**Background**

Owners of small pools with flat floors clean them with a hose and a pole, or not at all. We make pool pumps, skimmers and filter cartridges on our own lines, and want a cordless robot that cleans the pool floor under water by itself. The owner drops it in, lifts it out and empties it.

**Goals**

- Clean a flat floor of up to 10 m² on one charge, running for 30 minutes. It must change course by itself, also when it meets a wall.
- Keep leaves, insects and sand down to 0.5 mm. Emptying and rinsing need no tools.
- One wet finger switches it on or off, and its state can be seen from above.
- Factory cost of 40 euros or less, without accessories.

**Constraints**

- 30,000 a year.
- At most 2.5 kg dry, and 350 mm long, 300 mm wide and 270 mm high in any position it takes while cleaning.
- Sealed to IP68 at 3 m depth, in chlorinated water of 5 to 45 °C, with storage in full sun.
- 7.4 V nominal and 22 W in steady running.
- It charges within 6 hours from our present USB lead: 5 V, 1 A, with two sprung jaws 22 mm apart that grip round metal contacts 7 to 8 mm across.
- Whatever it is lifted by takes a pull of 200 N, and 100 N pressed across it when someone leans on it.
- In house or at regular suppliers we have presswork, blow moulding, circuit assembly, die casting, turning, rubber and injection moulding, extrusion, wire forming, milling, die cutting, welding and powder coating.

---

**What the brief comes down to**

A 10 m² floor in 30 minutes is a modest task for one pass. An undirected path needs about five. With a swept lane of 184 mm that takes 5 × 10 / (0.184 × 1,800) = 0.15 m/s.

At 3 m the water presses with 29 kPa. Lifted out with about 2 litres of water, the robot weighs some 42 N, so the 200 N pull covers a hard jerk. Positions below are in mm from the pool floor and the pump axis.

**1. One motor pumps and drives**

Geared wheels beside a pump would need a second motor, a gearbox and another sealed shaft, and would share the same 22 W. The 40 euro aim rules that out. Here the pump draws water through the floor mouths and the sieve and throws it out aft as jets, and three free wheels follow.

- The motor is a bought 550-size brushed type. At its rated 0.026 N m and 4,400 rpm it gives 12 W from 20 W. Its peak is 0.08 N m.
- A 40 mm impeller sits directly on the shaft. I estimate 65 L/min, still to be tested.
- Six slots of 8 by 14.7 mm give 706 mm², so the water leaves at 1.53 m/s and pushes with 1.08 kg/s × 1.53 m/s = 1.7 N, rather more where the streams narrow.

**2. Changing course without a second drive**

Reversing the pump would stop it collecting dirt. A servo to turn the nozzle costs a motor and a seal. Instead the whole jet head turns freely, and the carrying handle is its escapement.

- The slots sit 12 mm off centre, so the thrust turns the head with 1.7 × 12 = 20 N mm. The impeller's swirl helps.
- The head turns on a 7.4 mm post in an acetal hub. At a friction of 0.3 the side load costs 1.7 × 0.3 × 3.7 = 2 N mm. A sleeve round the 47.4 mm throat would cost 12 N mm. The hub spans the height of the jets, so they hardly tilt the head.
- While the robot runs, drag lays the handle over to 58° and its low catch holds one arm of the head. At a wall, or when the controller pauses the pump, a float raises the handle. Upright, the low catch passes 1.5 mm under its arm and the head swings round, where the high catch takes the other arm. The ranges of the two catches overlap.
- The front axle has a close seat on the left and a long one on the right. Running ahead it skews 7°, which gives a curve of 245 / tan 7° = 2.0 m radius. Running back it is straight, so the path does not repeat itself.

**3. Dirt in, water out**

- Two mouths of 54 by 18 mm take the flow at about 0.56 m/s. Six rubber blades, 0.5 mm off the floor, guide dirt to them.
- Silicone flaps close the mouths when the pump stops. Two screened grilles in the floor drain the tub when it is lifted.
- A 300 micron polyester mesh meets the 0.5 mm limit with margin. Suction lifts its frame against a wall inside the cover and a ring round the motor cup, so little water passes by.
- Two over-centre latches hold the shells. Shut, each stands 5° past dead centre. Opened, they stay on the tub and the cover lifts off.

**4. A dry pod low in the body**

All electrics sit in one PC-ABS pod: board at the nose, motor in the middle, battery at the tail. The motor stands upright in a cup that reaches down to 21 mm above the pool floor. On a flat lid it would stand 46 mm higher, and the raised handle would reach 286 mm against the 270 mm limit.

- The lid closes from below with 14 screws and a 2.5 mm O-ring squeezed by 24%. Water pressure pushes the lid on.
- Two greased lip seals guard the shaft, the only turning passage.
- A failing cell could burst a closed pod, so a relief valve bonded into the roof lets gas out at 40 kPa. Water presses it shut. Air closed in at 20 °C and heated to 70 °C in the sun gains only 101 × (343 / 293 − 1) = 17 kPa, which does not open it. At 40 kPa each lid screw carries 0.04 × 17,850 / 14 = 51 N.
- A magnet in the switch lever works a reed switch through the roof. A bonded clear window shows the lamp.
- The motor loses 20 − 12 = 8 W; I allow 10 W. Through 3.1 mm of still air that could not leave. A filled silicone sleeve (2 W/m K) adds 4 K and the cup's 2.2 mm wall about 23 K, so the can reaches some 72 °C in 45 °C water. Its cut-out opens at 90 °C.

**5. Battery and charging**

Two 18650 cells hold 7.4 × 2.2 = 16.3 Wh, or 44 minutes at 22 W. A 1.5 Ah pack would just reach 30 minutes with nothing left for ageing. At 5 W and 85% efficiency, charging takes 3.8 hours plus the taper. The two stainless studs that the lead grips also sense water, so the motor stays off in air.

Water that gets past the shaft seals must not reach the cells. The pack's protection board is potted, and the whole pack is sealed in 0.1 mm polyethylene film, closed round the leads with butyl tape. Potting the cells too would block their vents. The film tears at about 15 × 0.1 / 9 = 0.17 MPa, and the vents need 1 MPa or more to open.

The 70 °C reckoned with in the sun is too hot for common 18650 cells, which may be stored up to 60 °C. Before release the pack needs cells rated for it, or the dark cover a pale colour that is shown to keep them cool enough.

**6. Lifting and leaning**

- In the 200 N pull each 4 mm hinge pin carries 100 N in double shear: 50 / 12.6 = 4 MPa.
- With 100 N across the grip, 90 mm from the hinge, each of two tongues presses on its lug 16.2 mm out with 100 × 90 / 2 / 16.2 = 278 N, about 8 MPa over 36 mm². Its root bends at 278 × 3.8 / 60 = 18 MPa; ASA yields near 40 MPa. Each pin then carries 278 − 50 = 228 N and bends at 114 × 5.9 / 6.28 = 107 MPa, under the 200 MPa of 316.

**7. Sinking level**

The pod holds much air toward the nose. Two stainless plates, 62 by 56 by 3 mm and about 82 g each, lie under that air, so that the wheels stay loaded.

**Making**

- Shells, handle, head and latches: ASA, injection moulded, because they live in the sun. At 30,000 a year moulds pay. They ask for draft, even walls, and side cores for the cross bores.
- Wheels and pump throat: moulded acetal, for wet running. Impeller: glass-filled PP. Sieve frame: PP. Blades: TPE.
- Axles and hinge pins: turned 316 bar. Ballast and motor plate: blanked stainless sheet.
- Flaps, meshes and foams: die cut.
- Bought: motor, seals, relief valve, battery pack, magnet, screws, clips, latch pins and connectors.

**Cables**

All wires stay in the pod, and keyed plugs join them to the board. The motor leads run down grooves in its sleeve. Nothing crosses the seam of the shells.

**Assembly and service**

1. Press the seals into the pod; fit motor, studs, window, relief valve, board and battery; close the lid and leak-test; clip on the impeller and drop in the switch lever.
2. Screw the head together. Bond the float's cap over its foam in the handle.
3. Fit throat, head and handle to the cover, then screw the pod under it with four screws.
4. Fit screens, flaps, ballast, blades, wheels and latch levers to the tub.
5. Lay in the sieve, set on the cover, hook on the latch frames and pin them.

To change the battery, open the latches and take off the pod's lid from below.

**Check against the brief**

| Target | Verdict |
|---|---|
| 10 m² in 30 minutes, changing course | Running time 44 minutes by calculation; coverage and turning to be tested |
| Leaves, insects and sand down to 0.5 mm | Met by the mesh, 0.3 mm; sealing round it, and leaves at the 18 mm mouths, to be tested |
| Emptying without tools | Met: the latches open by hand and the sieve lifts out |
| One-finger switch, visible lamp | Met in layout; switching distance to be tested |
| 40 euros | Not costed; the single motor and the lack of gears serve it, but parts, moulds and assembly must be priced before release |
| 2.5 kg | 2.27 kg by calculation, 9% under; to be weighed |
| 350 × 300 × 270 mm | Met: 304 × 255 × 240 mm with the handle upright and the latches shut |
| IP68 at 3 m, chlorinated water of 5 to 45 °C, sun | Storage in the sun missed until cells or cover change; the rest to be tested |
| 7.4 V, 22 W | Motor rated at 7.4 V and 20 W; draw with this impeller to be tested |
| Charge in 6 hours from the present lead | Contacts match, at 22 mm and 7.6 mm across; grip on their domed heads and time to be tested |
| 200 N and 100 N | Pins and tongues calculated; handle, lugs and latches to be tested |

The weak spots come from my own choices and stay open. The head turns on a few hundredths of a newton metre, so grit in its hub could stop it; if it does, the hub's 0.2 mm of play must grow. The float lifts the handle with only a few N mm to spare; should it stay down in the tank, the float's chamber must be widened. The weight in water is small and must be trimmed in a tank. The lip seals will wear in sandy water, and then only film and potting keep the water off lithium cells in a closed pod, which can catch fire or burst. Before release a long soak must show that the pack stays dry, a cell made to fail must show that film and relief valve let its gas out fast enough, and a long run in sandy water must show when the seals have to be changed.

design.py (build123d, millimetres) builds the pieces and their assembly, and ends with product, the parts list, where each made piece names the folder of its shop programs. Its other words: bodies: what moves as one, the first standing still; joins: how the copies of a body hold; joints: a tree, each at 0 in the pose drawn; holds_by: the pair that keeps a setting, or hand, or load; stops: copies that meet at the end of a range; followers: pushed along until they touch; rolls: how it runs on the floor; cables: drawn only; order: each copy with the way it comes from, and how far; show: about six seconds of the product at work; along: threaded on before the wire is fixed; pushed: stays until it is moved on; limbs: a latch, tab or flap that bends as part of its piece; yearly: how many are made in a year; spec: the ratings, loads, sizes and flows of such a product; drives: what moves each axis. Part 1 of 3:

FILE: design.py
"""Cordless jet-driven pool floor robot. The nose points to -y; the jet head's axis is z."""

import functools
import math

from build123d import *


DRAFT = 1
WALL = 3
SIDES = (1, -1)

# Thread-forming screws 2.9
SCREW_D, SHORT_SCREW, LONG_SCREW = 2.9, 9.5, 13
PILOT_D, CLEAR_D, BOSS_D = 2.3, 3.3, 6.4

# Shells: the right half of the outline at the seam, nose to tail
SEAM_Z, FLOOR_Z, LAP_H = 68, 15, 2.5
PLAN = [(0, -172), (30, -168), (58, -157), (82, -140), (101, -117), (112, -91), (118, -62), (121, -30), (122, 0), (121.5, 32), (119, 62), (115, 83), (108, 100), (91, 113), (62, 123), (31, 128), (0, 129)]
TAIL_Y = PLAN[-1][1]
TUB_ROWS = [(FLOOR_Z, 12.5), (29, 6.4), (43, 2.9), (57, 0.9), (71, -0.2)]  # height, inset
TUB_EDGE_R = 7
SKIRT_ROWS = [(SEAM_Z, 0), (80, 0.5), (92, 1.6), (104, 3.8), (116, 7.6)]
RIDGE_R = 4
# y, height on the centre line, x and height of the shoulder's foot, x and height of its top, height at x = 110
ROOF_ROWS = [(-180, 74, 56, 62, 62, 66, 54), (-155, 87, 57, 79, 64, 86, 77), (-130, 95, 59, 90, 68, 98.5, 93), (-105, 101, 61, 97.5, 73, 106, 102),
             (-80, 105.5, 63, 102, 78, 110.5, 107.5), (-55, 108.5, 65, 105, 82, 112.5, 110.5), (-30, 109.5, 66, 106, 84, 113, 112), (-5, 109.5, 67, 106, 85, 113, 112),
             (20, 109, 67, 105.5, 85, 112, 111), (45, 107, 66, 103.5, 82, 110, 107.5), (70, 103.5, 65, 99.5, 78, 105.5, 102), (95, 97, 62, 92.5, 72, 98.5, 94),
             (120, 85, 59, 80, 67, 85, 80), (145, 68, 57, 62, 64, 66, 60)]
TERRACE_H = 1.6
DECK = [(19, -176, 0), (43, -88, 14), (76, -62, 0), (76, 60, 0), (44, 76, 14), (30, 140, 0)]  # x, y, corner radius
SPINE = [(6, -176, 0), (43, -36, 0), (43, 36, 0), (14, 140, 0)]
VENT_X, VENT_Y = 16, -145
LAND_R, LAND_Z = 55, 113.5
PLINTH_Z, PLINTH_W, PLINTH_Y = 103.9, 38, -137
STUD_X, STUD_Y, TOWER_D = 11, -127, 9
LAMP_X, LAMP_Y, LAMP_D = 15, -98, 7

# Handle hinge
HINGE_Z, HINGE_X, HINGE_PIN_D, LEAN = 129, 104, 4, 58
HINGE_BORE_D, HINGE_KNURL = HINGE_PIN_D + 0.3, 6
LUG_W, LUG_R, LUG_STOP_R, FIN_Z = 12, 14, 18, 122
TONGUE_T = 6
FIN_FOOT = [(87, -76), (104, -84), (115.5, -48), (115.5, 32), (103, 58), (87, 56)]
FIN_FOOT_Z = 102
FIN_VENT = (96.4, 98, -3, 3)  # under the handle's hub: it lets the air out from behind the sieve's sealing wall

# Handle, in its own plane: x, distance from the hinge, corner radius
HANDLE_HALF, HANDLE_IN, FORK_HALF, FORK_DEPTH, FORK_R = 121, 88, 8.6, 20, 3
BRIDGE_END, PRONG_RIB_X, PRONG_RIB_END = FORK_DEPTH + 4, 10.4, 46  # the bar across the fork, which bears the tongue, and the ribs that carry the prongs past it
BAND = [(0, 88, 196), (HANDLE_IN, 59, 25), (HANDLE_IN, 0, 0), (HINGE_X - FORK_HALF, 0, 0), (HINGE_X - FORK_HALF, FORK_DEPTH, FORK_R), (HINGE_X + FORK_HALF, FORK_DEPTH, FORK_R),
        (HINGE_X + FORK_HALF, 0, 0), (HANDLE_HALF, 0, 0), (HANDLE_HALF, 82, 68), (0, 120, 213)]
GRIP, GRIP_AT = [(71, 50), (67, 125)], 90
LEG_T, GRIP_T, HANDLE_WALL, GRIP_PROUD = 4.8, 6, 2.2, 0.7  # half thicknesses
HUB_X, HUB_R, HUB_DISC_R, HUB_BORE_D, HINGE_PIN_X, HINGE_PIN_L = 87, 6, 10.5, 7.5, 90, 28
HIGH_CATCH_X, LOW_CATCH_X, CATCH_V, CATCH_IN, CATCH_T, DOME_X, DOME_R = 76, 74.5, 14.8, 11.2, 4, 79, 7.5
LEG_RIB_X, LEG_RIB_END, FLOAT_HALF, FLOOD_D, FLOOD_HOLES = 5.3, 62, 20, 7.5, [(27.5, 101.5), (61, 74.5)]
TAB_END, TAB_RIBS, TAB_RAIL_X, TAB_SLIT_X, TAB_SLOT_V = 42, (27, 31, 35, 39), 10.2, 8.8, 33
FLOAT_SIZE, FLOAT_V, BOND = (36, 24, 8), 93.3, 0.1

# Jet head
HEAD_R, HEAD_Z, HEAD_SEAM, HEAD_TOP, HEAD_WALL, SNOUT_Y, SNOUT_ANGLE = 66, 124, 134, 149, 2.8, 70, 47
HEAD_DRAFT, HEAD_GAP, HEAD_LAP, FORK_SEAT_R = 2.2, 0.4, 2.5, HEAD_R + BOND
JETS, JET_PITCH, JET_OFFSET, JET_W, JET_LOW, JET_HIGH, VANE_L = 6, 10, -12, 8, 127.3, 142, 18  # off centre, so that the thrust turns the head too
JET_XS = [JET_OFFSET + JET_PITCH * (k - (JETS - 1) / 2) for k in range(JETS)]
ARM_W, ARM_H, LOW_ARM_TIP, LOW_ARM_Z, HIGH_ARM_TIP, HIGH_ARM_Y, HIGH_ARM_Z = 4, 4, 78.5, 119.3, 82, 15, 140
LOW_ARM_Y = -CATCH_V * math.sin(math.radians(LEAN)) - ARM_W / 2 - 0.3
ARC_INSET, ARC_IN, ARC_IN_Y, ARC_T, ARC_SUNK, ARC_PEG_R, ARC_PEGS = 1, (48, 49.5), -5, 1.8, 0.8, 57, (42, 90, 132)
ARC_ENDS, ARC_WINDOWS, AIR_HOLE_R, AIR_HOLE_ANGLES = (23, 27), (-28, 22), 57, (162, 171, 180, 189, 198)
SKIRT_R, SKIRT_Z, SKIRT_RIBS, BUMPER_GAP = 52, 115.5, 6, 0.8
THROAT_R, THROAT_WALL, THROAT_LOW, THROAT_TOP, THROAT_FLANGE = 21, 2.7, 106, 127.5, (39, 2.5)
THROAT_SCREW_R, THROAT_ANGLES, HEAD_SCREW_R, HEAD_SCREW_ANGLES, HEAD_WELL_Z = 34, (0, 120, 240), 42, (45, 135, 225, 315), 135
NECK_R, NECK_Z = THROAT_R + THROAT_WALL + 0.6, 117.5  # clear of the throat: filtered water leaks out here and keeps grit away
PIVOT_D, PIVOT_Z, PIVOT_PLAY, PIVOT_FLOAT, PIVOT_HUB_D, PIVOT_WASHER = 7.4, 125, 0.2, 0.3, 12.4, (3.2, 9, 0.8)  # DIN 9021 washer
IMPELLER_Z, IMPELLER_R, IMPELLER_HUB, BLADES, BLADE_SWEEP, BLADE_RISE = 108, 20, (12, 10), 4, 54, 4

# Latches: the lever turns on the tub's ears and carries the frame, whose hook draws the cover's keeper down
LATCH_X, LATCH_CROWN_Z, LATCH_PLAN_R, LATCH_SIDE_R = 127.5, 63, 450, 130
LATCH_T, LATCH_RIM, LATCH_GAP, LATCH_SLIT, LEVER_HALF, LEVER_LOW, LEVER_TOP = 2.2, 3.4, 0.8, 1.6, 49, 30, 82.3
FRAME = [(0, 100, 400), (63, 96, 15), (63, 43.5, 2), (LEVER_HALF + LATCH_GAP, 48, 1.6), (LEVER_HALF + LATCH_GAP, LEVER_TOP - 1 + LATCH_SLIT, 7), (0, LEVER_TOP + LATCH_SLIT, 400)]  # y, z, corner radius
LEVER = [(54, LEVER_LOW, 5), (63, 42, 1.4), (LEVER_HALF, 46, 1), (LEVER_HALF, LEVER_TOP - 1, 6.3), (0, LEVER_TOP, 400)]
PIN_D, PIN_L, PIN_PLAY, PIN_GRIP, EAR_T, TUB_EAR_T, TUB_EAR_Y, FRAME_EAR_Y = 3, 16, 0.25, 0.02, 3, 4, 42.5, 51.5  # ISO 8751 coiled pins
LEVER_RIB_YS = [TUB_EAR_Y - s * ((TUB_EAR_T + EAR_T) / 2 + 0.5) for s in SIDES]
LEVER_PIVOT, FRAME_PIVOT, HOOK_AT = (119, 75), (118.6, 56.5), (118, 90.5)  # shut, the frame's pivot lies 5 degrees past dead centre, so the tub's weight presses the lever home
TUB_EYE, FRAME_EYE = (LEVER_PIVOT[0], LEVER_PIVOT[1] - PIN_PLAY / 2), (FRAME_PIVOT[0], FRAME_PIVOT[1] + PIN_PLAY / 2)  # the pins bear on their loaded sides, so they add no slack to the seam
HOOK_HALF, HOOK_PLAY, KEEPER_X, KEEPER_LIP = 15, 0.1, 121.3, 1.4
SNAP_X, SNAP_Y, SNAP_Z, SNAP_W, SNAP_T, SNAP_DEEP = 106, 30, 38, 9, 1.8, 0.7  # two spring arms hold the lever shut against 20 N at its tail
FACET_X, RECESS_X, RECESS_Z, RECESS_HALF = 115, 102.5, 62.2, 65
LEVER_SWING, FRAME_SWING = 56, 116

# Running gear
WHEEL_D, WHEEL_W, HUB_L, AXLE_D, AXLE_Z = 48, 17, 22, 5, 24
FRONT_Y, REAR_Y, REAR_X, REAR_AXLE_L, CLIP_T = -151, 94, 92, 212, 0.7
REAR_BORE_D, WHEEL_BORE_D = AXLE_D + 0.2, AXLE_D + 0.3
ARCH_HALF, ARCH_Y, ARCH_Z = 16, -121, 56
PLATE_HALF, PLATE_Y, PLATE_Z = 36, -108, 29.5
FRONT_AXLE_D, FRONT_AXLE_L, SEAT_X, SEAT_T, SEAT_PLAY, SKEW = 5.4, 50, 22, 3, 0.3, 7
PLATE_SCREWS = [(26, -122), (-26, -122)]
NOTCH_XS, TREAD_RIBS, SPOKES = (45, 58, 71), 12, 6

# Underside
MOUTH_X, MOUTH_L, MOUTH_W, MOUTH_LOW, MOUTH_TOP = 61, 54, 18, 8, 30
FLAP_L, FLAP_W, FLAP_T, FLAP_PITCH, FLAP_REACH, STRIP_T, COLLAR_D = 62, 36, 1, 40, 18, 2.2, 5.4
DRAIN_X, DRAIN_Y, DRAIN_SLOTS, DRAIN_PITCH = 38, 60, 8, 7
BALLAST_X, BALLAST_Y, BALLAST_SIZE, BALLAST_PITCH = 32, -77, (62, 56, 3), 36  # under the air in the pod: it sinks the robot level and keeps its wheels loaded
SWEEP_L, SWEEP_T, SWEEP_H, SWEEP_LIP_T, BARB_X, BARB_W, BARB = 44, 3, 14.5, 1.4, 10, 8, 0.8
SWEEP_PLACES = [(20.5, -30, 35), (20.5, 30, -35), (78, -57, -50)]  # x, y, turn: a plough each way clears the middle lane into the mouths, and a wing gathers from the side
SIEVE_Z, MESH_T, SIEVE_T, SIEVE_INSET, SIEVE_BAR, SIEVE_LAP = ARCH_Z + WALL, 0.3, 3, 4.2, 7, 0.9
SIEVE_NOTCH_X, SIEVE_NOTCH_Y = RECESS_X - WALL + 0.4, RECESS_HALF + WALL - 0.3
SIEVE_TOP, SIEVE_XS, SIEVE_YS, SIEVE_KEY = SIEVE_Z + MESH_T + SIEVE_T, (34, 68), (-118, -62, 0, 56), (97, 25)
SEAL_WALL = [(45, -161.5, 105), (93.6, -113, 24), (93.6, 101, 14), (45, 118, 200)]  # it stands all round on the sieve's rim, and the suction lifts the sieve against it
SEAL_WALL_T, SEAL_WALL_Z = 1.6, SIEVE_TOP + 0.1

# Power pod
POD_HALF, POD_FRONT, POD_REAR, POD_R, POD_WALL = 42, -138, 72, 20, 3.5
POD_Z, POD_TOP, POD_NOSE_Z, POD_BROW_Y, POD_FLANGE, POD_FLANGE_T = 70.5, 94, 86, -116, 5, 4.2
POD_CEILING, LID_Z = POD_TOP - POD_WALL, POD_Z - POD_WALL
CORD_D, GROOVE_W, GROOVE_DEEP, GROOVE_AT = 2.5, 3.3, 1.9, 1
EAR_OUT, EAR_PITCH, END_EAR_X = 8, 42.5, 20
LID_SCREWS = [*[(s * (POD_HALF + EAR_OUT), POD_FRONT + POD_R + k * EAR_PITCH) for s in SIDES for k in range(5)],
              *[(s * END_EAR_X, y) for s in SIDES for y in (POD_FRONT - EAR_OUT, POD_REAR + EAR_OUT)]]
POD_MOUNTS, MOUNT_Z = [(s * 54, y) for s in SIDES for y in (-54, 31)], 93
CUP_R, CUP_WALL, CUP_Z, ROOF_RIB_YS, LID_RIB_YS = 23.5, 2.2, 21, (-82, -54, -23), (-118, -90, -62, -34, 34, 56)
MOTOR_D, MOTOR_L, MOTOR_PILOT, MOTOR_PITCH, SHAFT_D, SHAFT_TOP = 35.8, 57, (13, 4.5), 25, 3.175, 120  # RS-550 motor face
SHAFT_END_D, SHAFT_FLAT, SHAFT_STEP_Z = 2.8, 2.35, 104.5  # flat and grooves lie on the thinner end, which passes the seals' lips untouched
SHAFT_GROOVE_D, SHAFT_CLIP = 1.9, (4.5, 0.5)  # DIN 6799
SHAFT_CLIP_ZS = (IMPELLER_Z - SHAFT_CLIP[1], IMPELLER_Z + IMPELLER_HUB[1] + 0.25)
SLEEVE_LOW, SLEEVE_TOP, SLEEVE_GRIP, SLEEVE_SQUEEZE, MOTOR_WIRES, MOTOR_WIRE_D = 35, 70, 0.4, 0.05, (250, 220), 1.8
MOTOR_PLATE, MOTOR_PLATE_T, MOTOR_MOUNT_X = (56, 32), 1.5, 23
MOTOR_Z = POD_CEILING - MOTOR_PLATE_T
SEAL_D, SEAL_H, SEALS, SEAL_Z, GLAND_DEEP = 9.525, 4, 2, MOTOR_Z + MOTOR_PILOT[1] + 1.2, 0.8  # 3/8 inch lip seals, with grease between them
STUD_TOP, STUD_SEAT, STUD_L, TERMINAL_T, WAVE_T, NUT_H = 104.3, 82.2, 30, 0.8, 0.5, 3.2
PACK_SIZE, PACK_Y, FOAM_T = (70, 38, 18.6), 42, 2
BOARD_SIZE, BOARD_Y, BOARD_Z, BOARD_HOLES = (66, 88, 1.6), -71, 83, [(s * 28, t * 39) for s in SIDES for t in SIDES]
VH_PITCH, XH_PITCH, VH_SIZE, XH_SIZE = 3.96, 2.5, (18, 8.5), (11, 7)  # JST VH and XH: pitch, length and height with the plug in
BATTERY_PLUG, MOTOR_PLUG, STUD_PLUG = (-15, 28), (16, 28), (0, -34)  # middle of the pin row, on the board
RELIEF_AT, RELIEF_D = (0, -68), 10  # between two ribs of the roof

# Switch
SWITCH_Y, SWITCH_Z, SWITCH_W, SWITCH_L, SWITCH_T, SWITCH_HUB_R, SWITCH_STUB_D = -113, 99, 9.4, 17.3, 5.4, 3.6, 3.6
SWITCH_SLOT = [(5.1, SWITCH_Y - SWITCH_HUB_R), (5.1, SWITCH_Y + 3.5), (7.2, SWITCH_Y + 3.5), (7.2, SWITCH_Y + SWITCH_L + 4)]
MAGNET_SIZE, MAGNET_AT, POTTING, PAD_SIZE, PAD_SUNK = (6, 12, 4), 10, 0.4, (6, 3), 1
SWITCH_SWING = 55  # at ON its tip still stands above the deck, for a fingertip to push back


def slope(angle):
    return math.tan(math.radians(angle))


def polar(r, angle):
    """A point at that angle from the second axis toward the first."""
    return r * math.sin(math.radians(angle)), r * math.cos(math.radians(angle))


def symmetric(half):
    """The whole outline from its right half, anticlockwise."""
    return [*half, *[(-p[0], *p[1:]) for p in reversed(half) if p[0]]]


def oblong(x0, x1, y0, y1, r=0):
    return [(x0, y0, r), (x1, y0, r), (x1, y1, r), (x0, y1, r)]


def sized(places, d):
    return [(x, y, d) for x, y in places]


def outline(corners, grow=0, z=0):
    """A closed wire through corners (x, y, radius), moved outward by grow."""
    points = [Vector(c[0], c[1], z) for c in corners]
    hand = math.copysign(1, sum(a.X * b.Y - b.X * a.Y for a, b in zip(points, points[1:] + points[:1])))
    bends = []
    for k, corner in enumerate(corners):
        into, onward = (points[k] - points[k - 1]).normalized(), (points[(k + 1) % len(points)] - points[k]).normalized()
        out = Vector(into.Y + onward.Y, -into.X - onward.X) * (hand / (1 + into.dot(onward)))
        tip, turn = points[k] + out * grow, into.cross(onward).Z * hand
        if len(corner) < 3 or not corner[2]:
            bends.append([tip])
            continue
        r, half = max(corner[2] + math.copysign(1, turn) * grow, 0.2), math.acos(into.dot(onward)) / 2
        bends.append([tip - into * r * math.tan(half), tip + (onward - into).normalized() * r * (1 / math.cos(half) - 1), tip + onward * r * math.tan(half)])
    edges = []
    for bend, following in zip(bends, bends[1:] + bends[:1]):
        edges += [Edge.make_three_point_arc(*bend)] if len(bend) > 1 else []
        edges.append(Edge.make_line(bend[-1], following[0]))
    return Wire(edges)


def prism(*outlines):
    """A straight loft, whose flat sides are true planes."""
    sides = Solid.make_loft(outlines, ruled=True).faces()
    return Solid(Shell([Face(side.outer_wire()) if side.is_planar else side for side in sides])).fix()


def drafted(corners, root, tip, grow=0, draft=DRAFT, at=Plane.XY):
    """A prism that has the outline at height root and narrows toward tip."""
    return prism(at * outline(corners, grow, root), at * outline(corners, grow - abs(tip - root) * slope(draft), tip))


def waisted(corners, low, high, grow=0, draft=DRAFT, mid=0, at=Plane.XY):
    """A prism that narrows both ways from a parting at height mid."""
    return prism(*[at * outline(corners, grow - abs(z - mid) * slope(draft), z) for z in (low, mid, high)])


def peg(x, y, d, root, tip, draft=0.6, at=Plane.XY):
    """A round boss or hole, d across at root, that narrows toward tip."""
    axis = at * Plane((x, y, root), z_dir=(0, 0, tip - root)).location
    length = abs(tip - root)
    return Solid.make_cone(d / 2, d / 2 - length * slope(draft), length, Plane(axis)) if draft else Solid.make_cylinder(d / 2, length, Plane(axis))


def rod(d, start, end):
    way = Vector(end) - Vector(start)
    return Solid.make_cylinder(d / 2, way.length, Plane(start, z_dir=way))


def upright(corners, y0, y1):
    """An outline in x and z, from y0 to y1."""
    return Solid.extrude(Face(Plane.XZ * outline(corners, z=-y0)), (0, y1 - y0, 0))


def fore_and_aft(*shapes):
    return [*shapes, *[s.mirror(Plane.XZ) for s in shapes]]


def both_sides(*shapes):
    return [*shapes, *[s.mirror(Plane.YZ) for s in shapes]]


def plan(inset, z):
    """The shells' outline at height z, set in from that of the seam."""
    points = [Vector(x, y, z) for x, y in symmetric(PLAN)]
    ways = [(points[(k + 1) % len(points)] - p).normalized() + (p - points[k - 1]).normalized() for k, p in enumerate(points)]
    steps = [(b - a).length for a, b in zip(points, points[1:] + points[:1])]
    moved = [p + Vector(-w.Y, w.X).normalized() * inset for p, w in zip(points, ways)]
    tail = len(PLAN) - 1
    steps = steps[tail:] + steps[:tail]
    return Wire([Edge.make_spline(moved[tail:] + moved[:tail], periodic=True, parameters=[sum(steps[:k]) for k in range(len(steps) + 1)])])


def flank(rows, wall):
    """The side wall through rows of (height, inset), or the room within it."""
    near = [(rows[max(k - 1, 0)], rows[min(k + 1, len(rows) - 1)]) for k in range(len(rows))]
    return Solid.make_loft([plan(inset + wall * math.hypot(1, (b[1] - a[1]) / (b[0] - a[0])), z) for (z, inset), (a, b) in zip(rows, near)])


def roof_height(row, x, shoulder):
    """The height of the deck, or of the shoulder, at x on one row."""
    _, centre, foot_x, foot_z, top_x, top_z, edge_z = row
    if not shoulder:
        return centre - (centre - foot_z) * (x / foot_x) ** 2
    crown = lambda u: top_z - (top_z - edge_z) * (u * u - top_x ** 2) / (110 ** 2 - top_x ** 2)
    return crown(x) - (crown(foot_x) - foot_z) * max((top_x - x) / (top_x - foot_x), 0) ** 2


def roof(wall, lift=0):
    """All below the cover's top. With lift, the bare deck raised by that much, sinking away at nose and tail."""
    sections = []
    for k, row in enumerate(ROOF_ROWS):
        before, after = ROOF_ROWS[max(k - 1, 0)], ROOF_ROWS[min(k + 1, len(ROOF_ROWS) - 1)]
        fade = {0: -2, 1: 0.55, len(ROOF_ROWS) - 2: -0.6, len(ROOF_ROWS) - 1: -4}.get(k, 1)

        def point(x, shoulder):
            across = (roof_height(row, x + 0.5, shoulder) - roof_height(row, x, shoulder)) / 0.5
            along = (roof_height(after, x, False) - roof_height(before, x, False)) / (after[0] - before[0])
            sink = wall / math.hypot(1, across)
            return Vector(x + across * sink, row[0], roof_height(row, x, shoulder) + lift * fade - sink * math.hypot(1, along))

        flip = lambda points: [Vector(-p.X, p.Y, p.Z) for p in reversed(points)]
        foot_x, top_x = row[2], row[4]
        foot = point(90 if lift else foot_x + wall * 0.45, False)
        edges, end = [Edge.make_three_point_arc(*flip([foot]), Vector(0, row[0], point(0, False).Z), foot)], foot
        if not lift:
            rise = [foot, *[point(x, True) for x in ((foot_x + top_x) / 2, top_x, 1.5 * top_x - 0.5 * foot_x + 2, 112, 135)]]
            places = [0, 6, 12, 20, 48, 72]
            edges = [Edge.make_spline(flip(rise), parameters=[-u for u in reversed(places)]), *edges, Edge.make_spline(rise, parameters=places)]
            end = rise[-1]
        corners = [end, Vector(end.X, end.Y, 20), *flip([end, Vector(end.X, end.Y, 20)])]
        sections.append(Wire(edges + [Edge.make_line(a, b) for a, b in zip(corners, corners[1:])]))
    return Solid.make_loft(sections)


def hinge_lug(wall):
    """The fin on the right shoulder and its lug, whose two ledges stop the handle."""
    x0, x1 = HINGE_X - LUG_W / 2, HINGE_X + LUG_W / 2
    ledge = [Vector(*polar(r, LEAN)) + Vector(*polar(TONGUE_T / 2, LEAN + 90)) + Vector(0, HINGE_Z) for r in (math.sqrt(LUG_R ** 2 - TONGUE_T ** 2 / 4), LUG_STOP_R)]
    foot = ledge[1].X + 1 - wall
    end = foot + wall + 1
    crest = [(x0, -end - 3), (x1, -end - 5), (x1 + 4.5, -end - 2), (x1 + 4.5, end), (x1, end + 3), (x0, end + 3)]
    with BuildPart() as lug:
        with BuildSketch(Plane.YZ.offset(x0 - 2)):
            with BuildLine():
                if wall:
                    right = [(LUG_R - wall - 0.2, HINGE_Z + 1.6), (foot, HINGE_Z + 2), (foot + 0.5, FIN_Z - 6)]
                else:
                    right = [*[(p.X, p.Y) for p in ledge], (foot, HINGE_Z + 4), (foot + 0.5, FIN_Z - 6)]
                Polyline(*right, *[(-y, z) for y, z in reversed(right)])
                ThreePointArc((-right[0][0], right[0][1]), (0, HINGE_Z + LUG_R - 1.1 * wall), right[0])
            make_face()
        extrude(amount=LUG_W + 4)
        add(drafted(oblong(x0 + 0.2, x1 - 0.2, -30, 30), FIN_Z - 6, HINGE_Z + 20, -wall * 0.9), mode=Mode.INTERSECT)
        add(Solid.make_loft([outline(FIN_FOOT, -wall * 1.1, FIN_FOOT_Z - wall), outline(crest, -wall * 0.9, FIN_Z - wall)], ruled=True))
    return lug.part


def facet_x(z):
    """The flat of the cover behind a latch."""
    return FACET_X - (z - SEAM_Z) * slope(2)


def facets(inset, low, high):
    """What the flats behind the latches take off the cover, or off an outline that is set in from it."""
    return both_sides(drafted(oblong(FACET_X, 140, 1 - RECESS_HALF, RECESS_HALF - 1), low, high, inset + FACET_X - facet_x(low), -2))


@functools.cache
def cover_body(wall=0):
    """The cover as one solid, or with wall the room inside it."""
    rows = [(SEAM_Z - 12, -0.4), *SKIRT_ROWS] if wall else SKIRT_ROWS
    with BuildPart() as cover:
        add(roof(wall))
        add(flank(rows, wall), mode=Mode.INTERSECT)
        if not wall:
            skirt = max(cover.faces(), key=lambda f: f.bounding_box().size.X if f.geom_type != GeomType.PLANE else 0)
            fillet([e for e in skirt.edges() if e.bounding_box().min.Z > SEAM_Z + 1], RIDGE_R)
        inside = Solid.extrude(Face(plan(5 + wall, SEAM_Z + 3)), (0, 0, 60))
        for lift, half in ((TERRACE_H, DECK), (2 * TERRACE_H, SPINE)):
            add(roof(wall, lift) & drafted(symmetric(half), SEAM_Z + 4, LAND_Z + 2, 2 - wall, 4) & inside)
        add(peg(0, 0, 2 * (LAND_R - wall) + 7, LAND_Z - 10 - wall, LAND_Z - wall, 20))
        add(drafted(oblong(-PLINTH_W / 2, PLINTH_W / 2, PLINTH_Y, -90, 9), PLINTH_Z - 14 - wall, PLINTH_Z - wall, 1.5 - wall, 6))
        add(drafted(oblong(-3.5, 3.5, PLINTH_Y - 8, STUD_Y + 5), PLINTH_Z + 1, PLINTH_Z - 3.5 - wall, wall * 0.7, 3), mode=Mode.SUBTRACT)
        add(both_sides(hinge_lug(wall)))
        if wall:
            add(facets(wall, SEAM_Z - 6, FIN_Z + 1), mode=Mode.SUBTRACT)
    return cover.part


def tub_facets(wall):
    """The flats behind the latches, above the tub's recesses."""
    return both_sides(drafted(oblong(FACET_X - 1, 140, -RECESS_HALF, RECESS_HALF), FLOOR_Z - 1, SEAM_Z + 10, wall))


def tub_hollows(wall):
    """What is let into the tub from below: wheel arches, latch recesses, the axle plate's seat and the notches of the nose."""
    below = FLOOR_Z - 1
    right = [drafted(oblong(RECESS_X, 140, -RECESS_HALF, RECESS_HALF), below, RECESS_Z + wall, wall),
             drafted(oblong(REAR_X - HUB_L / 2 - 0.5, REAR_X + HUB_L / 2 + 0.5 - wall * 0.3, REAR_Y - WHEEL_D / 2 - 2, 140), below, ARCH_Z + wall, wall),
             drafted(oblong(REAR_X, 140, REAR_Y - 6, 139), below, AXLE_Z + 6 + wall, wall)]
    for x in NOTCH_XS:
        back = -148 + x * x / 190
        right += [drafted(oblong(x - 5, x + 5, -175, back), below, 23 + wall, wall, 2), drafted(oblong(x - 1.8, x + 1.8, -175, back - 1), below, PLATE_Z + 0.5 + wall, wall, 2)]
    arch = drafted(oblong(-ARCH_HALF - 1, ARCH_HALF + 1, -190, ARCH_Y + 1), below, ARCH_Z + wall, wall, 2.5)
    if not wall:
        arch = arch.fillet(3, arch.edges().group_by(Axis.Z)[-1].filter_by(Axis.Y))
    return [*both_sides(*right), arch, drafted(oblong(-PLATE_HALF, PLATE_HALF, -190, PLATE_Y), below, PLATE_Z + wall, wall)]


@functools.cache
def tub_hull(wall=0):
    """The plain bowl of the tub, or with wall the room inside it."""
    with BuildPart() as hull:
        add(flank([*TUB_ROWS, (85, -0.9)] if wall else TUB_ROWS, wall))
        if wall:
            split(bisect_by=Plane.XY.offset(FLOOR_Z + wall))
        fillet(hull.edges().sort_by(Axis.Z)[0], TUB_EDGE_R - wall)
    return hull.part


@functools.cache
def tub_body(wall=0):
    with BuildPart() as tub:
        add(tub_hull(wall))
        add(tub_hollows(wall), mode=Mode.SUBTRACT)
        if wall:
            add(tub_facets(wall), mode=Mode.SUBTRACT)
    return tub.part


# ---------------------------------------------------------------- shells

def lap(inset, z0, z1):
    """All within the lap of the two shells."""
    return Solid.make_loft([plan(inset + 0.04 * (z - z0), z) for z in (z0 - 2, z1)], ruled=True) - facets(inset, z0 - 1, z1 + 1)


def gate_pad(tip):
    """A flat for the gate at the seam, on the tail."""
    return drafted(oblong(-6, 6, TAIL_Y - 1, TAIL_Y + 0.3), SEAM_Z, tip, draft=0.6)


THROAT_SCREWS = [polar(THROAT_SCREW_R, angle) for angle in THROAT_ANGLES]


def cover_openings():
    """The holes through the cover's top."""
    return [peg(0, 0, 2 * (THROAT_R + THROAT_WALL + 0.2), LAND_Z + 1, LAND_Z - WALL - 1), peg(LAMP_X, LAMP_Y, LAMP_D + 0.6, 110, 99, 0), drafted(symmetric(SWITCH_SLOT), 110, 99, 0.1, 0.6),
            *both_sides(peg(STUD_X, STUD_Y, TOWER_D + 0.6, 110, 99, 0), drafted(oblong(VENT_X - 1.2, VENT_X + 1.2, VENT_Y - 3.5, VENT_Y + 3.5, 1), 100, 82, 0.15),
                        drafted(oblong(*FIN_VENT), FIN_Z + 1, LAND_Z - 5, draft=0.6))]


def sealing_wall():
    """No water passes the sieve by."""
    way = symmetric(SEAL_WALL)
    return drafted(way, SEAL_WALL_Z, LAND_Z, SEAL_WALL_T / 2, -0.55) - drafted(way, SEAL_WALL_Z - 0.1, LAND_Z + 1, -SEAL_WALL_T / 2, 0.55)


def keeper():
    """The ledge that a latch's hook bears on, with a lip."""
    x, z = HOOK_AT
    ledge = [(FACET_X - 2, z - 4.2), (KEEPER_X + 1, z - 3.2), (KEEPER_X + 1, z + KEEPER_LIP), (x + 1.7, z + KEEPER_LIP), (x + 1.2, z), (FACET_X - 2, z)]
    return upright(ledge, -30, 30) & drafted([(FACET_X - 3, -HOOK_HALF - 1), (KEEPER_X, -HOOK_HALF), (KEEPER_X, HOOK_HALF), (FACET_X - 3, HOOK_HALF + 1)], z - 4.5, z + 2)


def make_cover():
    within_wall = drafted(symmetric(SEAL_WALL), SIEVE_Z, SEAM_Z + LAP_H + 1, 3)
    with BuildPart() as room:
        add(cover_body(WALL))
        add(sealing_wall(), mode=Mode.SUBTRACT)
        add([peg(*at, BOSS_D + 0.3, 112, MOUNT_Z) for at in POD_MOUNTS], mode=Mode.SUBTRACT)  # bosses of the pod and the throat
        add([peg(*at, BOSS_D, LAND_Z - 1, LAND_Z - 10) for at in THROAT_SCREWS], mode=Mode.SUBTRACT)
    with BuildPart() as cover:
        add([cover_body(), within_wall])
        add(room.part, mode=Mode.SUBTRACT)
        add(lap(1.3, SEAM_Z - 1, SEAM_Z + LAP_H + 0.2) - within_wall, mode=Mode.SUBTRACT)
        add(facets(0, SEAM_Z - 1, FIN_Z + 1), mode=Mode.SUBTRACT)
        add([gate_pad(SEAM_Z + 4), *both_sides(keeper())])
        add(cover_openings(), mode=Mode.SUBTRACT)
        add(both_sides(rod(HINGE_BORE_D, (HINGE_X - 8, 0, HINGE_Z), (HINGE_X + 8, 0, HINGE_Z))), mode=Mode.SUBTRACT)
        add([*[peg(*at, PILOT_D, MOUNT_Z, MOUNT_Z + 9.5) for at in POD_MOUNTS], *[peg(*at, PILOT_D, LAND_Z, LAND_Z - 8) for at in THROAT_SCREWS]], mode=Mode.SUBTRACT)
    return cover.part


def flap_screws(x, y):
    return [(x + s * FLAP_PITCH / 2, y + FLAP_REACH) for s in SIDES]


INTAKE_SCREWS = [at for s in SIDES for at in flap_screws(s * MOUTH_X, 0)]
DRAIN_SCREWS = [at for s in SIDES for at in flap_screws(s * DRAIN_X, DRAIN_Y)]
BALLAST_SCREWS = [(s * BALLAST_X, BALLAST_Y + t * BALLAST_PITCH / 2) for s in SIDES for t in SIDES]
FLOOR_PILOTS, FLOOR_PILOT_DEEP = DRAIN_SCREWS + BALLAST_SCREWS, 7.5
SWEEPS = [Location((s * x, y, 0), (0, 0, s * turn)) for x, y, turn in SWEEP_PLACES for s in SIDES]


def sieve_ledge():
    """The rim that the sieve lies on."""
    top, foot, edge = SIEVE_Z + MESH_T, SIEVE_Z - 16, SIEVE_INSET + SIEVE_LAP
    band = Solid.make_loft([plan(4.6, foot), plan(2.2, top)], ruled=True) - Solid.make_loft([plan(edge + 0.3, foot - 1), plan(edge, top + 1)], ruled=True)
    cheek = drafted(oblong(SIEVE_NOTCH_X, 140, -SIEVE_NOTCH_Y, SIEVE_NOTCH_Y), top, FLOOR_Z + 1, SIEVE_LAP, -DRAFT)
    return [band, *both_sides(cheek)]


def axle_room(x, play):
    """Fore and aft ends of the front axle's sweep at x; it swings about its left seat."""
    return FRONT_Y - FRONT_AXLE_D / 2 - play, FRONT_Y + FRONT_AXLE_D / 2 / math.cos(math.radians(SKEW)) + max(x + SEAT_X, 0) * slope(SKEW) + play


def axle_seats():
    """The front axle turns with its wheel, so its right end rolls aft in the long seat when the robot runs ahead, and back when it reverses."""
    seats = []
    for side in SIDES:
        x, end = side * SEAT_X, side * (FRONT_AXLE_L / 2 + 1.6)
        fore, aft = axle_room(x + SEAT_T / 2, 0) if side > 0 else axle_room(x, SEAT_PLAY)
        fork = drafted(oblong(x - SEAT_T / 2, x + SEAT_T / 2, fore - 2.6, aft + 8), PLATE_Z + 1, AXLE_Z - 2, draft=0.6)
        seats.append(fork - drafted(oblong(x - SEAT_T, x + SEAT_T, fore, aft), AXLE_Z - 3, AXLE_Z + FRONT_AXLE_D / 2, 0.04, 0.6))
        seats.append(drafted(oblong(end - 1, end + 1, fore - 1.5, aft + 2), PLATE_Z + 1, AXLE_Z - 2, draft=0.6))
    return seats


def snap_bead():
    """The plan of the rib and bead that a lever's spring arm snaps over."""
    y, foot = SNAP_Y + 0.3, SNAP_DEEP + 0.45
    return [(RECESS_X - 0.5, y), (SNAP_X - foot, y), (SNAP_X - 0.15, SNAP_Y - SNAP_DEEP), (SNAP_X + 0.15, SNAP_Y - SNAP_DEEP), (SNAP_X + foot, y), (SNAP_X + foot, y + 1.8), (RECESS_X - 0.5, y + 1.8)]


def tub_ear():
    """The eye that a lever turns on, with its gusset under the roof of the recess."""
    (x, z), (fx, fz) = LEVER_PIVOT, FRAME_PIVOT
    side = [(RECESS_X - 0.5, fz - 7), (fx - 2.5, fz + 2.3), (x + 2.8, fz + 3, 2), (x + 3.2, SEAM_Z - 0.3), (x + 3, z + 3, 2.9), (x - 2.8, z + 3, 2.9), (FACET_X + 0.5, SEAM_Z - 0.3),
            (FACET_X - 1.5, SEAM_Z - 0.3), (FACET_X - 1.5, RECESS_Z + 1), (RECESS_X - 0.5, RECESS_Z + 1)]
    slab = waisted(oblong(90, 130, TUB_EAR_Y - TUB_EAR_T / 2, TUB_EAR_Y + TUB_EAR_T / 2), fz - 8, z + 4, 0.05, 0.6, SEAM_Z - 0.3)
    return (upright(side, TUB_EAR_Y - TUB_EAR_T, TUB_EAR_Y + TUB_EAR_T) & slab) - pin_bores(TUB_EYE, PIN_D + PIN_PLAY, 0)[0]


def make_tub():
    floor, middle = FLOOR_Z + WALL, FLOOR_Z + WALL / 2
    mouth = oblong(MOUTH_X - MOUTH_L / 2, MOUTH_X + MOUTH_L / 2, -MOUTH_W / 2, MOUTH_W / 2, 4)
    bead = drafted(snap_bead(), RECESS_Z + 1, SNAP_Z - SNAP_W, (RECESS_Z + 1 - SNAP_Z) * slope(0.55), 0.55)
    key_x, key_y = SIEVE_KEY
    with BuildPart() as tub:
        add(tub_body())
        add(tub_body(WALL) - sieve_ledge(), mode=Mode.SUBTRACT)
        add(Solid.make_box(400, 400, 10, Plane((-200, -200, SEAM_Z))) - lap(1.55, SEAM_Z, SEAM_Z + LAP_H), mode=Mode.SUBTRACT)
        add(tub_facets(0), mode=Mode.SUBTRACT)
        add(drafted(oblong(key_x + 0.4, RECESS_X - 1, key_y - 1.2, key_y + 1.2), middle, RECESS_Z + 2, draft=0.55))  # it keeps out a sieve that is upside down
        add([*both_sides(*fore_and_aft(tub_ear(), bead)), gate_pad(SEAM_Z - 3)])
        # intake mouths, with the bosses of their flaps
        add(both_sides(waisted(mouth, MOUTH_LOW, MOUTH_TOP, 2.3, 0.6, middle)))
        add(both_sides(waisted(mouth, MOUTH_LOW - 1, MOUTH_TOP + 1, 0, -0.6, middle)), mode=Mode.SUBTRACT)
        add([peg(*at, BOSS_D + 0.2, middle, MOUTH_TOP) for at in INTAKE_SCREWS])
        add(both_sides(drafted(oblong(MOUTH_X - FLAP_L / 2 + 2, MOUTH_X + FLAP_L / 2 - 2, FLAP_REACH - 0.9, FLAP_REACH + 0.9), middle, MOUTH_TOP)))
        add([peg(*at, PILOT_D, MOUTH_TOP, floor + 1) for at in INTAKE_SCREWS], mode=Mode.SUBTRACT)
        # drain grilles and ballast bosses
        with BuildSketch(Plane.XY.offset(FLOOR_Z)):
            with Locations(*[(s * DRAIN_X, DRAIN_Y) for s in SIDES]), GridLocations(DRAIN_PITCH, 0, DRAIN_SLOTS, 1):
                SlotOverall(MOUTH_W, 3, rotation=90)
        extrude(amount=WALL, mode=Mode.SUBTRACT)
        add([peg(*at, BOSS_D, middle, FLOOR_Z + FLOOR_PILOT_DEEP + 2) for at in FLOOR_PILOTS])
        add([peg(*at, PILOT_D, FLOOR_Z, FLOOR_Z + FLOOR_PILOT_DEEP) for at in FLOOR_PILOTS], mode=Mode.SUBTRACT)
        # grooves of the floor blades
        groove = oblong(-SWEEP_L / 2 - 0.2, SWEEP_L / 2 + 0.2, -SWEEP_T / 2 + 0.2, SWEEP_T / 2 - 0.2)
        add([at * drafted(groove, middle, FLOOR_Z - 5, 1.8) for at in SWEEPS])
        add([at * drafted(groove, FLOOR_Z - 6, FLOOR_Z, 0.05, 0.6) for at in SWEEPS], mode=Mode.SUBTRACT)
        add([at * drafted(oblong(s * BARB_X - BARB_W / 2, s * BARB_X + BARB_W / 2, -SWEEP_T / 2 + 0.25, SWEEP_T / 2 - 0.25), FLOOR_Z, floor, draft=0) for at in SWEEPS for s in SIDES], mode=Mode.SUBTRACT)
        # seats of the front axle and bosses of the axle plate
        add(axle_seats())
        add([peg(*at, BOSS_D + 0.2, PLATE_Z + 1, FLOOR_Z + STRIP_T) for at in PLATE_SCREWS])
        add([peg(*at, PILOT_D, FLOOR_Z + STRIP_T, PLATE_Z - 0.5) for at in PLATE_SCREWS], mode=Mode.SUBTRACT)
        add(both_sides(rod(REAR_BORE_D, (REAR_X - HUB_L / 2 - 5, REAR_Y, AXLE_Z), (REAR_X, REAR_Y, AXLE_Z))), mode=Mode.SUBTRACT)
    return tub.part


def plate_arch(wall):
    return drafted(oblong(-ARCH_HALF - 0.7, ARCH_HALF + 0.7, -200, ARCH_Y + 0.7), FLOOR_Z - 2, PLATE_Z + 5, wall, 2.5)


def plate_body(wall=0):
    """The axle plate as one solid, or with wall the room inside it."""
    top = PLATE_Z - 0.3 + wall
    with BuildPart() as plate:
        add(tub_hull(wall))
        add(drafted(oblong(-PLATE_HALF, PLATE_HALF, -190, PLATE_Y), top, FLOOR_Z - 1, -0.6 - wall), mode=Mode.INTERSECT)
        add(plate_arch(wall), mode=Mode.SUBTRACT)
    return plate.part


def make_axle_plate():
    with BuildPart() as plate:
        add(plate_body())
        add(plate_body(STRIP_T), mode=Mode.SUBTRACT)
        for side in SIDES:  # slots that keep the axle in when the robot is lifted
            x = side * (ARCH_HALF + 1.5)
            add(drafted(oblong(x - 3, x + 3, *axle_room(x + 2, 0.7)), PLATE_Z, AXLE_Z - FRONT_AXLE_D / 2 - SEAT_PLAY, 0, 0.6), mode=Mode.SUBTRACT)
        with Locations(*[(*at, FLOOR_Z + STRIP_T) for at in PLATE_SCREWS]):
            Hole(CLEAR_D / 2, STRIP_T)
    return plate.part


# ---------------------------------------------------------------- handle

def grip_body(wall, low, high):
    """The hollow grip in the middle of the handle, or with wall the room inside it."""
    if wall:
        return drafted(symmetric(BAND), low, high, GRIP_PROUD - wall) & drafted(symmetric(GRIP), low, high, -wall)
    return waisted(symmetric(BAND), low, high, GRIP_PROUD) & waisted(symmetric(GRIP), low, high)


def bulkheads(root, tip, grow=0):
    """They shut off the float in the middle of the grip: just large enough to raise the handle at a stall."""
    return both_sides(drafted(oblong(FLOAT_HALF, FLOAT_HALF + 2, 60, 125), root, tip, grow))


def handle_bore(side, end=HANDLE_HALF + 2):
    """The seat of a hinge pin, with its lead-in and a hole to drift it out by."""
    steps = ((2.2, HUB_X - 1), (HINGE_PIN_D - PIN_GRIP, HINGE_PIN_X), (HUB_BORE_D, HINGE_PIN_X + HINGE_PIN_L))
    drift, *wider = [rod(d, (side * x, 0, 0), (side * end, 0, 0)) for d, x in steps]
    return drift.fuse(*wider)


def low_catch():
    side = symmetric([(0, -CATCH_V), (CATCH_T / 2, CATCH_T / 2 / slope(LEAN) - CATCH_V), (CATCH_T / 2, -CATCH_IN - 0.15), (0, -CATCH_IN)])
    return Solid.extrude(Face(Plane.ZY * outline(side, z=-LOW_CATCH_X)), (HUB_X + 2 - LOW_CATCH_X, 0, 0))

def make_handle():
    """Lies flat, its front face toward +z, the hinge on the x axis."""
    band, web = symmetric(BAND), LEG_T - 1.3
    hub = lambda r, x0, x1: rod(2 * r, (x0 - 1, 0, 0), (x1 + 1, 0, 0)) & waisted(oblong(x0, x1, -20, 20), -12, 12)
    with BuildPart() as handle:
        add(waisted(band, -LEG_T, LEG_T))
        legs = drafted(oblong(GRIP[0][0] - 10, 130, BRIDGE_END, 120), -LEG_T - 1, LEG_T) - waisted(symmetric(GRIP), -9, 9)
        add(both_sides(drafted(band, -LEG_T - 0.5, web - HANDLE_WALL, -HANDLE_WALL + 0.1) & legs), mode=Mode.SUBTRACT)
        prongs = drafted(band, -LEG_T - 0.5, 0.5, -HANDLE_WALL - 0.6) & drafted(oblong(HANDLE_IN, 130, HUB_R + 1, FORK_DEPTH), -LEG_T - 1, LEG_T)
        add(both_sides(*prongs.solids()), mode=Mode.SUBTRACT)
        add(both_sides(drafted(band, LEG_T + 0.5, web, -HANDLE_WALL, 5) & drafted(oblong(GRIP[1][0] - 5, 130, HUB_R + 1, 120), LEG_T + 1, 0)), mode=Mode.SUBTRACT)
        grip = grip_body(0, -LEG_T, GRIP_T)
        add(grip.fillet(1.3, grip.edges().group_by(Axis.Z)[-1]))
        add(grip_body(HANDLE_WALL + 0.3, -LEG_T - 0.5, GRIP_T - 2.4), mode=Mode.SUBTRACT)
        add([wall & waisted(band, -LEG_T - 1, GRIP_T, -1) for wall in bulkheads(GRIP_T - 2, -LEG_T)])
        # hubs of the forks
        add(both_sides(hub(HUB_R, HINGE_X + LUG_W / 2 + 0.3, HANDLE_HALF + 0.6), hub(HUB_R, HUB_X + 1, HINGE_X - LUG_W / 2 - 0.3), hub(HUB_DISC_R, HUB_X, HUB_X + 3.6)))
        revolve(Face(outline([(DOME_X, 0), (DOME_X, 2.4, 2), (HUB_X - 3, DOME_R - 1, 6), (HUB_X + 0.5, DOME_R), (HUB_X + 0.5, 0)])), Axis.X)
        add(drafted(symmetric([(1.4, DOME_X + 3), (3.8, HUB_X - 0.3)]), -DOME_R - 1, 1.5, draft=2).rotate(Axis.Z, -90), mode=Mode.SUBTRACT)
        # catches that hold the jet head's two arms; the lower one is a wedge, whose flank stands upright when the handle lies
        add(both_sides(waisted(oblong(HIGH_CATCH_X, HANDLE_IN + 1, DOME_R + 1, CATCH_V), 0.2 - CATCH_T / 2, CATCH_T / 2 - 0.2, draft=2), low_catch(),
                       waisted(oblong(HUB_X + 0.2, HUB_X + 3.4, 1.2 - CATCH_V, -8, 1), -3, 3)))
        # ribbed tabs, whose tongues land on the lugs; one with the legs
        add(both_sides(waisted(oblong(HINGE_X - 5, HINGE_X + 5, LUG_R + 0.4, FORK_DEPTH + 1), -TONGUE_T / 2, TONGUE_T / 2),
                       drafted(oblong(HINGE_X - 8, HINGE_X + 8, FORK_DEPTH + 0.6, TAB_END), web - 0.5, LEG_T + 0.4, draft=3),
                       drafted(oblong(HINGE_X - TAB_RAIL_X, HINGE_X + TAB_RAIL_X, FORK_DEPTH + 0.6, BRIDGE_END), web - 0.5, LEG_T + 0.4, draft=3),
                       *[drafted(oblong(HINGE_X + s * TAB_RAIL_X - 0.7, HINGE_X + s * TAB_RAIL_X + 0.7, FORK_DEPTH + 0.6, TAB_END), web - 0.5, LEG_T + 0.4, draft=3) for s in SIDES],
                       *[drafted(oblong(HINGE_X - 4.5, HINGE_X + 4.5, v - 0.7, v + 0.7), LEG_T, LEG_T + 1, draft=10) for v in TAB_RIBS]))
        add(both_sides(drafted(oblong(HINGE_X - 5.8, HINGE_X + 5.8, BRIDGE_END + 0.2, TAB_END - 2), web - HANDLE_WALL - 0.5, web - 0.5, draft=3)), mode=Mode.SUBTRACT)
        for off, end in ((LEG_RIB_X, LEG_RIB_END), (PRONG_RIB_X, PRONG_RIB_END)):  # ribs behind the tongues and the rails
            add(both_sides(*[drafted(oblong(x - 1, x + 1, FORK_DEPTH + 1, end), web - 0.3, -LEG_T + 0.2) for x in (HINGE_X - off, HINGE_X + off)]))
        with BuildSketch(Plane.XY.offset(web - HANDLE_WALL - 0.1)):
            with Locations(*[(s * HINGE_X - 2, TAB_SLOT_V) for s in SIDES]):
                Rectangle(4.5, 1.6)
            with Locations(*[(s * HINGE_X + t * TAB_SLIT_X, (BRIDGE_END + 0.5 + TAB_END) / 2) for s in SIDES for t in SIDES]):
                Rectangle(1, TAB_END - BRIDGE_END - 0.5)
        extrude(amount=5, mode=Mode.SUBTRACT)
        add([handle_bore(s) for s in SIDES], mode=Mode.SUBTRACT)
    return handle.part


def make_float_cap():
    """Shuts the back of the grip, bonded all round its spigot; its holes flood the two ends."""
    middle = lambda grow, root, tip: drafted(oblong(-FLOAT_HALF, FLOAT_HALF, 60, 125), root, tip, grow)
    with BuildPart() as cap:
        add(drafted(symmetric(BAND), -LEG_T, -GRIP_T - 0.5, GRIP_PROUD - 0.1, 4) & drafted(symmetric(GRIP), -LEG_T, -GRIP_T - 0.5, -0.1, 4))
        add(grip_body(HANDLE_WALL + 0.3 + BOND, -LEG_T - 0.5, -LEG_T + 3) & middle(0.15 - BOND, -LEG_T - 1, -LEG_T + 4))
        add(drafted(symmetric(BAND), -LEG_T + 4, -LEG_T, GRIP_PROUD - HANDLE_WALL - 1.6) & middle(-1.2, -LEG_T + 4, -LEG_T), mode=Mode.SUBTRACT)
        with Locations(*[(s * x, v, -LEG_T) for s in SIDES for x, v in FLOOD_HOLES]):
            Hole(FLOOD_D / 2)
    return cap.part


FLOAT_OUTLINE = oblong(-FLOAT_SIZE[0] / 2, FLOAT_SIZE[0] / 2, -FLOAT_SIZE[1] / 2, FLOAT_SIZE[1] / 2, 3)


def make_float_core():
    """Closed-cell foam: it raises the handle even if the cap should leak."""
    return blank(FLOAT_OUTLINE, FLOAT_SIZE[2])


# ---------------------------------------------------------------- jet head

def head_plan(grow, z):
    """The head's outline: a circle drawn out aft to the nozzle."""
    r, y = HEAD_R + grow, SNOUT_Y + grow
    tx, ty = polar(r, SNOUT_ANGLE)
    x = tx - (y - ty) / slope(SNOUT_ANGLE)
    corners = [(tx, ty, z), (x, y, z), (-x, y, z), (-tx, ty, z)]
    return Wire([*[Edge.make_line(a, b) for a, b in zip(corners, corners[1:])], Edge.make_three_point_arc(corners[-1], (0, -r, z), corners[0])])


def head_drum(wall, root, tip):
    return Solid.make_loft([head_plan(-wall - (abs(z - HEAD_SEAM) if (z - HEAD_SEAM) * (tip - HEAD_SEAM) > 0 else 0) * slope(HEAD_DRAFT), z) for z in (root, tip)], ruled=True)


FORK_KEY = oblong(-7, 7, HEAD_SEAM - 2.6, HEAD_SEAM)  # y and z


def make_stop_fork():
    """The two arms that the handle catches; a catch that rises under one meets its keel and turns the head aside.
    They stand on a saddle that is keyed into the head's seam."""
    arms = [(LOW_ARM_Y, LOW_ARM_Z, LOW_ARM_TIP), (HIGH_ARM_Y, HIGH_ARM_Z, HIGH_ARM_TIP)]
    half, edge, low, high = ARM_W / 2, ARM_W / 2 + 2.5, LOW_ARM_Z - 1.2, HIGH_ARM_Z + ARM_H + 1.2
    saddle = [(LOW_ARM_Y - edge, low, 1.5), (LOW_ARM_Y + 2 * edge, low, 4), (HIGH_ARM_Y + edge, HEAD_SEAM - 2, 4), (HIGH_ARM_Y + edge, high, 1.5), (HIGH_ARM_Y - 2 * edge, high, 4), (LOW_ARM_Y - edge, HEAD_SEAM - 2, 4)]
    with BuildPart() as fork:
        add(peg(0, 0, 2 * (FORK_SEAT_R + 3), LOW_ARM_Z - 2, HEAD_TOP, 0))
        add(drafted(saddle, HEAD_R - 8, HEAD_R + 4, at=Plane.YZ), mode=Mode.INTERSECT)
        for y, z, tip in arms:
            section = [(y, z), (y + half, z + half), (y + half, z + ARM_H, 0.5), (y - half, z + ARM_H, 0.5), (y - half, z + half)]
            add(drafted(section, HEAD_R - 3, tip, (HIGH_CATCH_X - HEAD_R + 3) * slope(2), 2, Plane.YZ))
        add(peg(0, 0, 2 * FORK_SEAT_R, LOW_ARM_Z - 3, HEAD_TOP + 1, 0), mode=Mode.SUBTRACT)
        add(drafted(FORK_KEY, HEAD_R + 1, HEAD_R - HEAD_WALL, 0, 0.6, Plane.YZ))
    return fork.part


def fork_seat():
    return drafted(oblong(HEAD_R - 5, HEAD_R + 2, FORK_KEY[0][0], FORK_KEY[1][0]), HEAD_SEAM + HEAD_LAP + 1, FORK_KEY[0][1], BOND, 0.6)


def snout_y(x):
    """The head's outline aft, at x."""
    tx, ty = polar(HEAD_R, SNOUT_ANGLE)
    return min(SNOUT_Y, ty + (tx - abs(x)) * slope(SNOUT_ANGLE))


def jets(tip):
    return [drafted(oblong(x - JET_W / 2, x + JET_W / 2, snout_y(x) - 12, SNOUT_Y + 2), 2 * HEAD_SEAM - tip, tip, 0.15) for x in JET_XS]


def vanes():
    """They take the swirl out of the jet and aim it straight aft."""
    top = HEAD_TOP - HEAD_WALL - 0.4
    room = head_drum(HEAD_WALL - 0.6, HEAD_SEAM, HEAD_Z + 1) + head_drum(HEAD_WALL + 0.4, HEAD_SEAM, HEAD_TOP)
    return [drafted(oblong(x - 0.8, x + 0.8, snout_y(x) - VANE_L, SNOUT_Y), HEAD_Z + 2, top, draft=0.6) & room for x in [JET_XS[0] + JET_PITCH * (k - 0.5) for k in range(JETS + 1)]]


def ring_wall(r0, r1, root, tip):
    return peg(0, 0, 2 * r1, root, tip, DRAFT) - peg(0, 0, 2 * r0 + 2 * abs(root - tip) * slope(DRAFT), tip, root, DRAFT)


HEAD_SCREWS = [polar(HEAD_SCREW_R, angle) for angle in HEAD_SCREW_ANGLES]


def make_head_base():
    middle = HEAD_Z + HEAD_WALL / 2
    with BuildPart() as base:
        add(head_drum(0, HEAD_SEAM, HEAD_Z))
        fillet(base.edges().group_by(Axis.Z)[0], 2.5)
        add(head_drum(1.55, HEAD_SEAM, HEAD_SEAM + HEAD_LAP))
        add(head_drum(HEAD_WALL, HEAD_SEAM + HEAD_LAP + 0.5, HEAD_Z + HEAD_WALL), mode=Mode.SUBTRACT)
        add([*jets(JET_LOW), fork_seat()], mode=Mode.SUBTRACT)
        add(vanes())
        add(ring_wall(SKIRT_R - 2, SKIRT_R, middle, SKIRT_Z))
        for k in range(SKIRT_RIBS):  # they land on the cover if the head is knocked
            add(Rot(0, 0, 360 * (k + 0.5) / SKIRT_RIBS) * drafted(oblong(-0.9, 0.9, SKIRT_R - 6, SKIRT_R + 2), middle, LAND_Z + BUMPER_GAP))
        add(peg(0, 0, 2 * (NECK_R + 2), middle, NECK_Z, DRAFT))
        add(peg(0, 0, 2 * NECK_R + 0.2, NECK_Z, HEAD_Z + HEAD_WALL), mode=Mode.SUBTRACT)
        add([peg(*at, BOSS_D + 3.8, middle, HEAD_WELL_Z + HEAD_WALL) for at in HEAD_SCREWS])  # wells of the lid's screws
        add([peg(*at, BOSS_D, HEAD_Z, HEAD_WELL_Z) for at in HEAD_SCREWS], mode=Mode.SUBTRACT)
        with Locations(*[(*at, HEAD_WELL_Z + HEAD_WALL) for at in HEAD_SCREWS]):
            Hole(CLEAR_D / 2, HEAD_WALL)
    return base.part


def arc_plan(grow=0):
    """The right-hand blue arc of the head's top, or with grow its seat."""
    with BuildSketch() as arc:
        add(Face(head_plan(4 if grow else -ARC_INSET, 0)))
        with Locations((0, ARC_IN_Y)):
            Ellipse(ARC_IN[1] - grow, ARC_IN[0] - grow, rotation=90, mode=Mode.SUBTRACT)
        front, rear = [x - grow for x in ARC_ENDS]
        Polygon((front, -80), (80, -80), (80, 80), (rear, 80), (rear, 0), (front, 0), align=None, mode=Mode.INTERSECT)
        corners = arc.vertices().filter_by(lambda v: v.X < rear + 1).sort_by(Axis.Y)
        fillet(corners[2], 22 + grow)
        fillet(arc.vertices().filter_by(lambda v: v.X < rear + 1 and not 0 < v.Y < 58), 2 + grow)
    return arc.sketch.face()


def make_head_lid():
    rim, ceiling, floor = HEAD_SEAM + HEAD_GAP, HEAD_TOP - HEAD_WALL, HEAD_WELL_Z + HEAD_WALL
    with BuildPart() as lid:
        add(head_drum(0, rim, HEAD_TOP))
        fillet(lid.edges().group_by(Axis.Z)[-1], 2)
        add([head_drum(HEAD_WALL, HEAD_SEAM, ceiling), head_drum(1.35, HEAD_SEAM, rim + HEAD_LAP), *jets(JET_HIGH)], mode=Mode.SUBTRACT)
        with BuildSketch(Plane.XY.offset(HEAD_TOP)):
            add(arc_plan(0.15))
            mirror(about=Plane.YZ)
        extrude(amount=-ARC_SUNK, mode=Mode.SUBTRACT)
        with Locations(*[(*polar(ARC_PEG_R, s * angle), HEAD_TOP) for s in SIDES for angle in ARC_PEGS]):
            Hole(1.3, HEAD_WALL)
        with Locations(*[(*polar(AIR_HOLE_R, angle), HEAD_TOP) for angle in AIR_HOLE_ANGLES]):  # air vents
            CounterSinkHole(0.9, 1.8, HEAD_WALL, 90)
        # the post that the head turns on, and the bosses of its screws
        add([peg(0, 0, PIVOT_D, ceiling, PIVOT_Z - PIVOT_FLOAT, 0.55), *[peg(*at, BOSS_D, ceiling, floor) for at in HEAD_SCREWS]])
        add([peg(0, 0, PILOT_D + 0.1, PIVOT_Z - PIVOT_FLOAT, ceiling - 0.5, 0.55), *[peg(*at, PILOT_D + 0.05, floor, ceiling - 0.5, 0.55) for at in HEAD_SCREWS]], mode=Mode.SUBTRACT)
    return lid.part


def make_right_arc():
    with BuildPart() as arc:
        with BuildSketch():
            add(arc_plan())
        extrude(amount=ARC_T)
        fillet(arc.edges().group_by(Axis.Z)[-1], 0.9)
        with BuildSketch():  # notches at the rim
            with PolarLocations(HEAD_R - ARC_INSET, 2, ARC_WINDOWS[0], ARC_WINDOWS[1] - ARC_WINDOWS[0], endpoint=True):
                Rectangle(4.4, 7)
        extrude(amount=ARC_T, mode=Mode.SUBTRACT)
        add([peg(*polar(ARC_PEG_R, angle), 2.5, 0, ARC_SUNK - HEAD_WALL, 0) for angle in ARC_PEGS])
    return arc.part


def make_left_arc():
    with BuildPart() as arc:
        add(mirror(make_right_arc(), Plane.YZ, mode=Mode.PRIVATE))
    return arc.part


def turned(*profile):
    """A half section (radius, height) to revolve about z."""
    return Face(Plane.XZ * outline(profile))
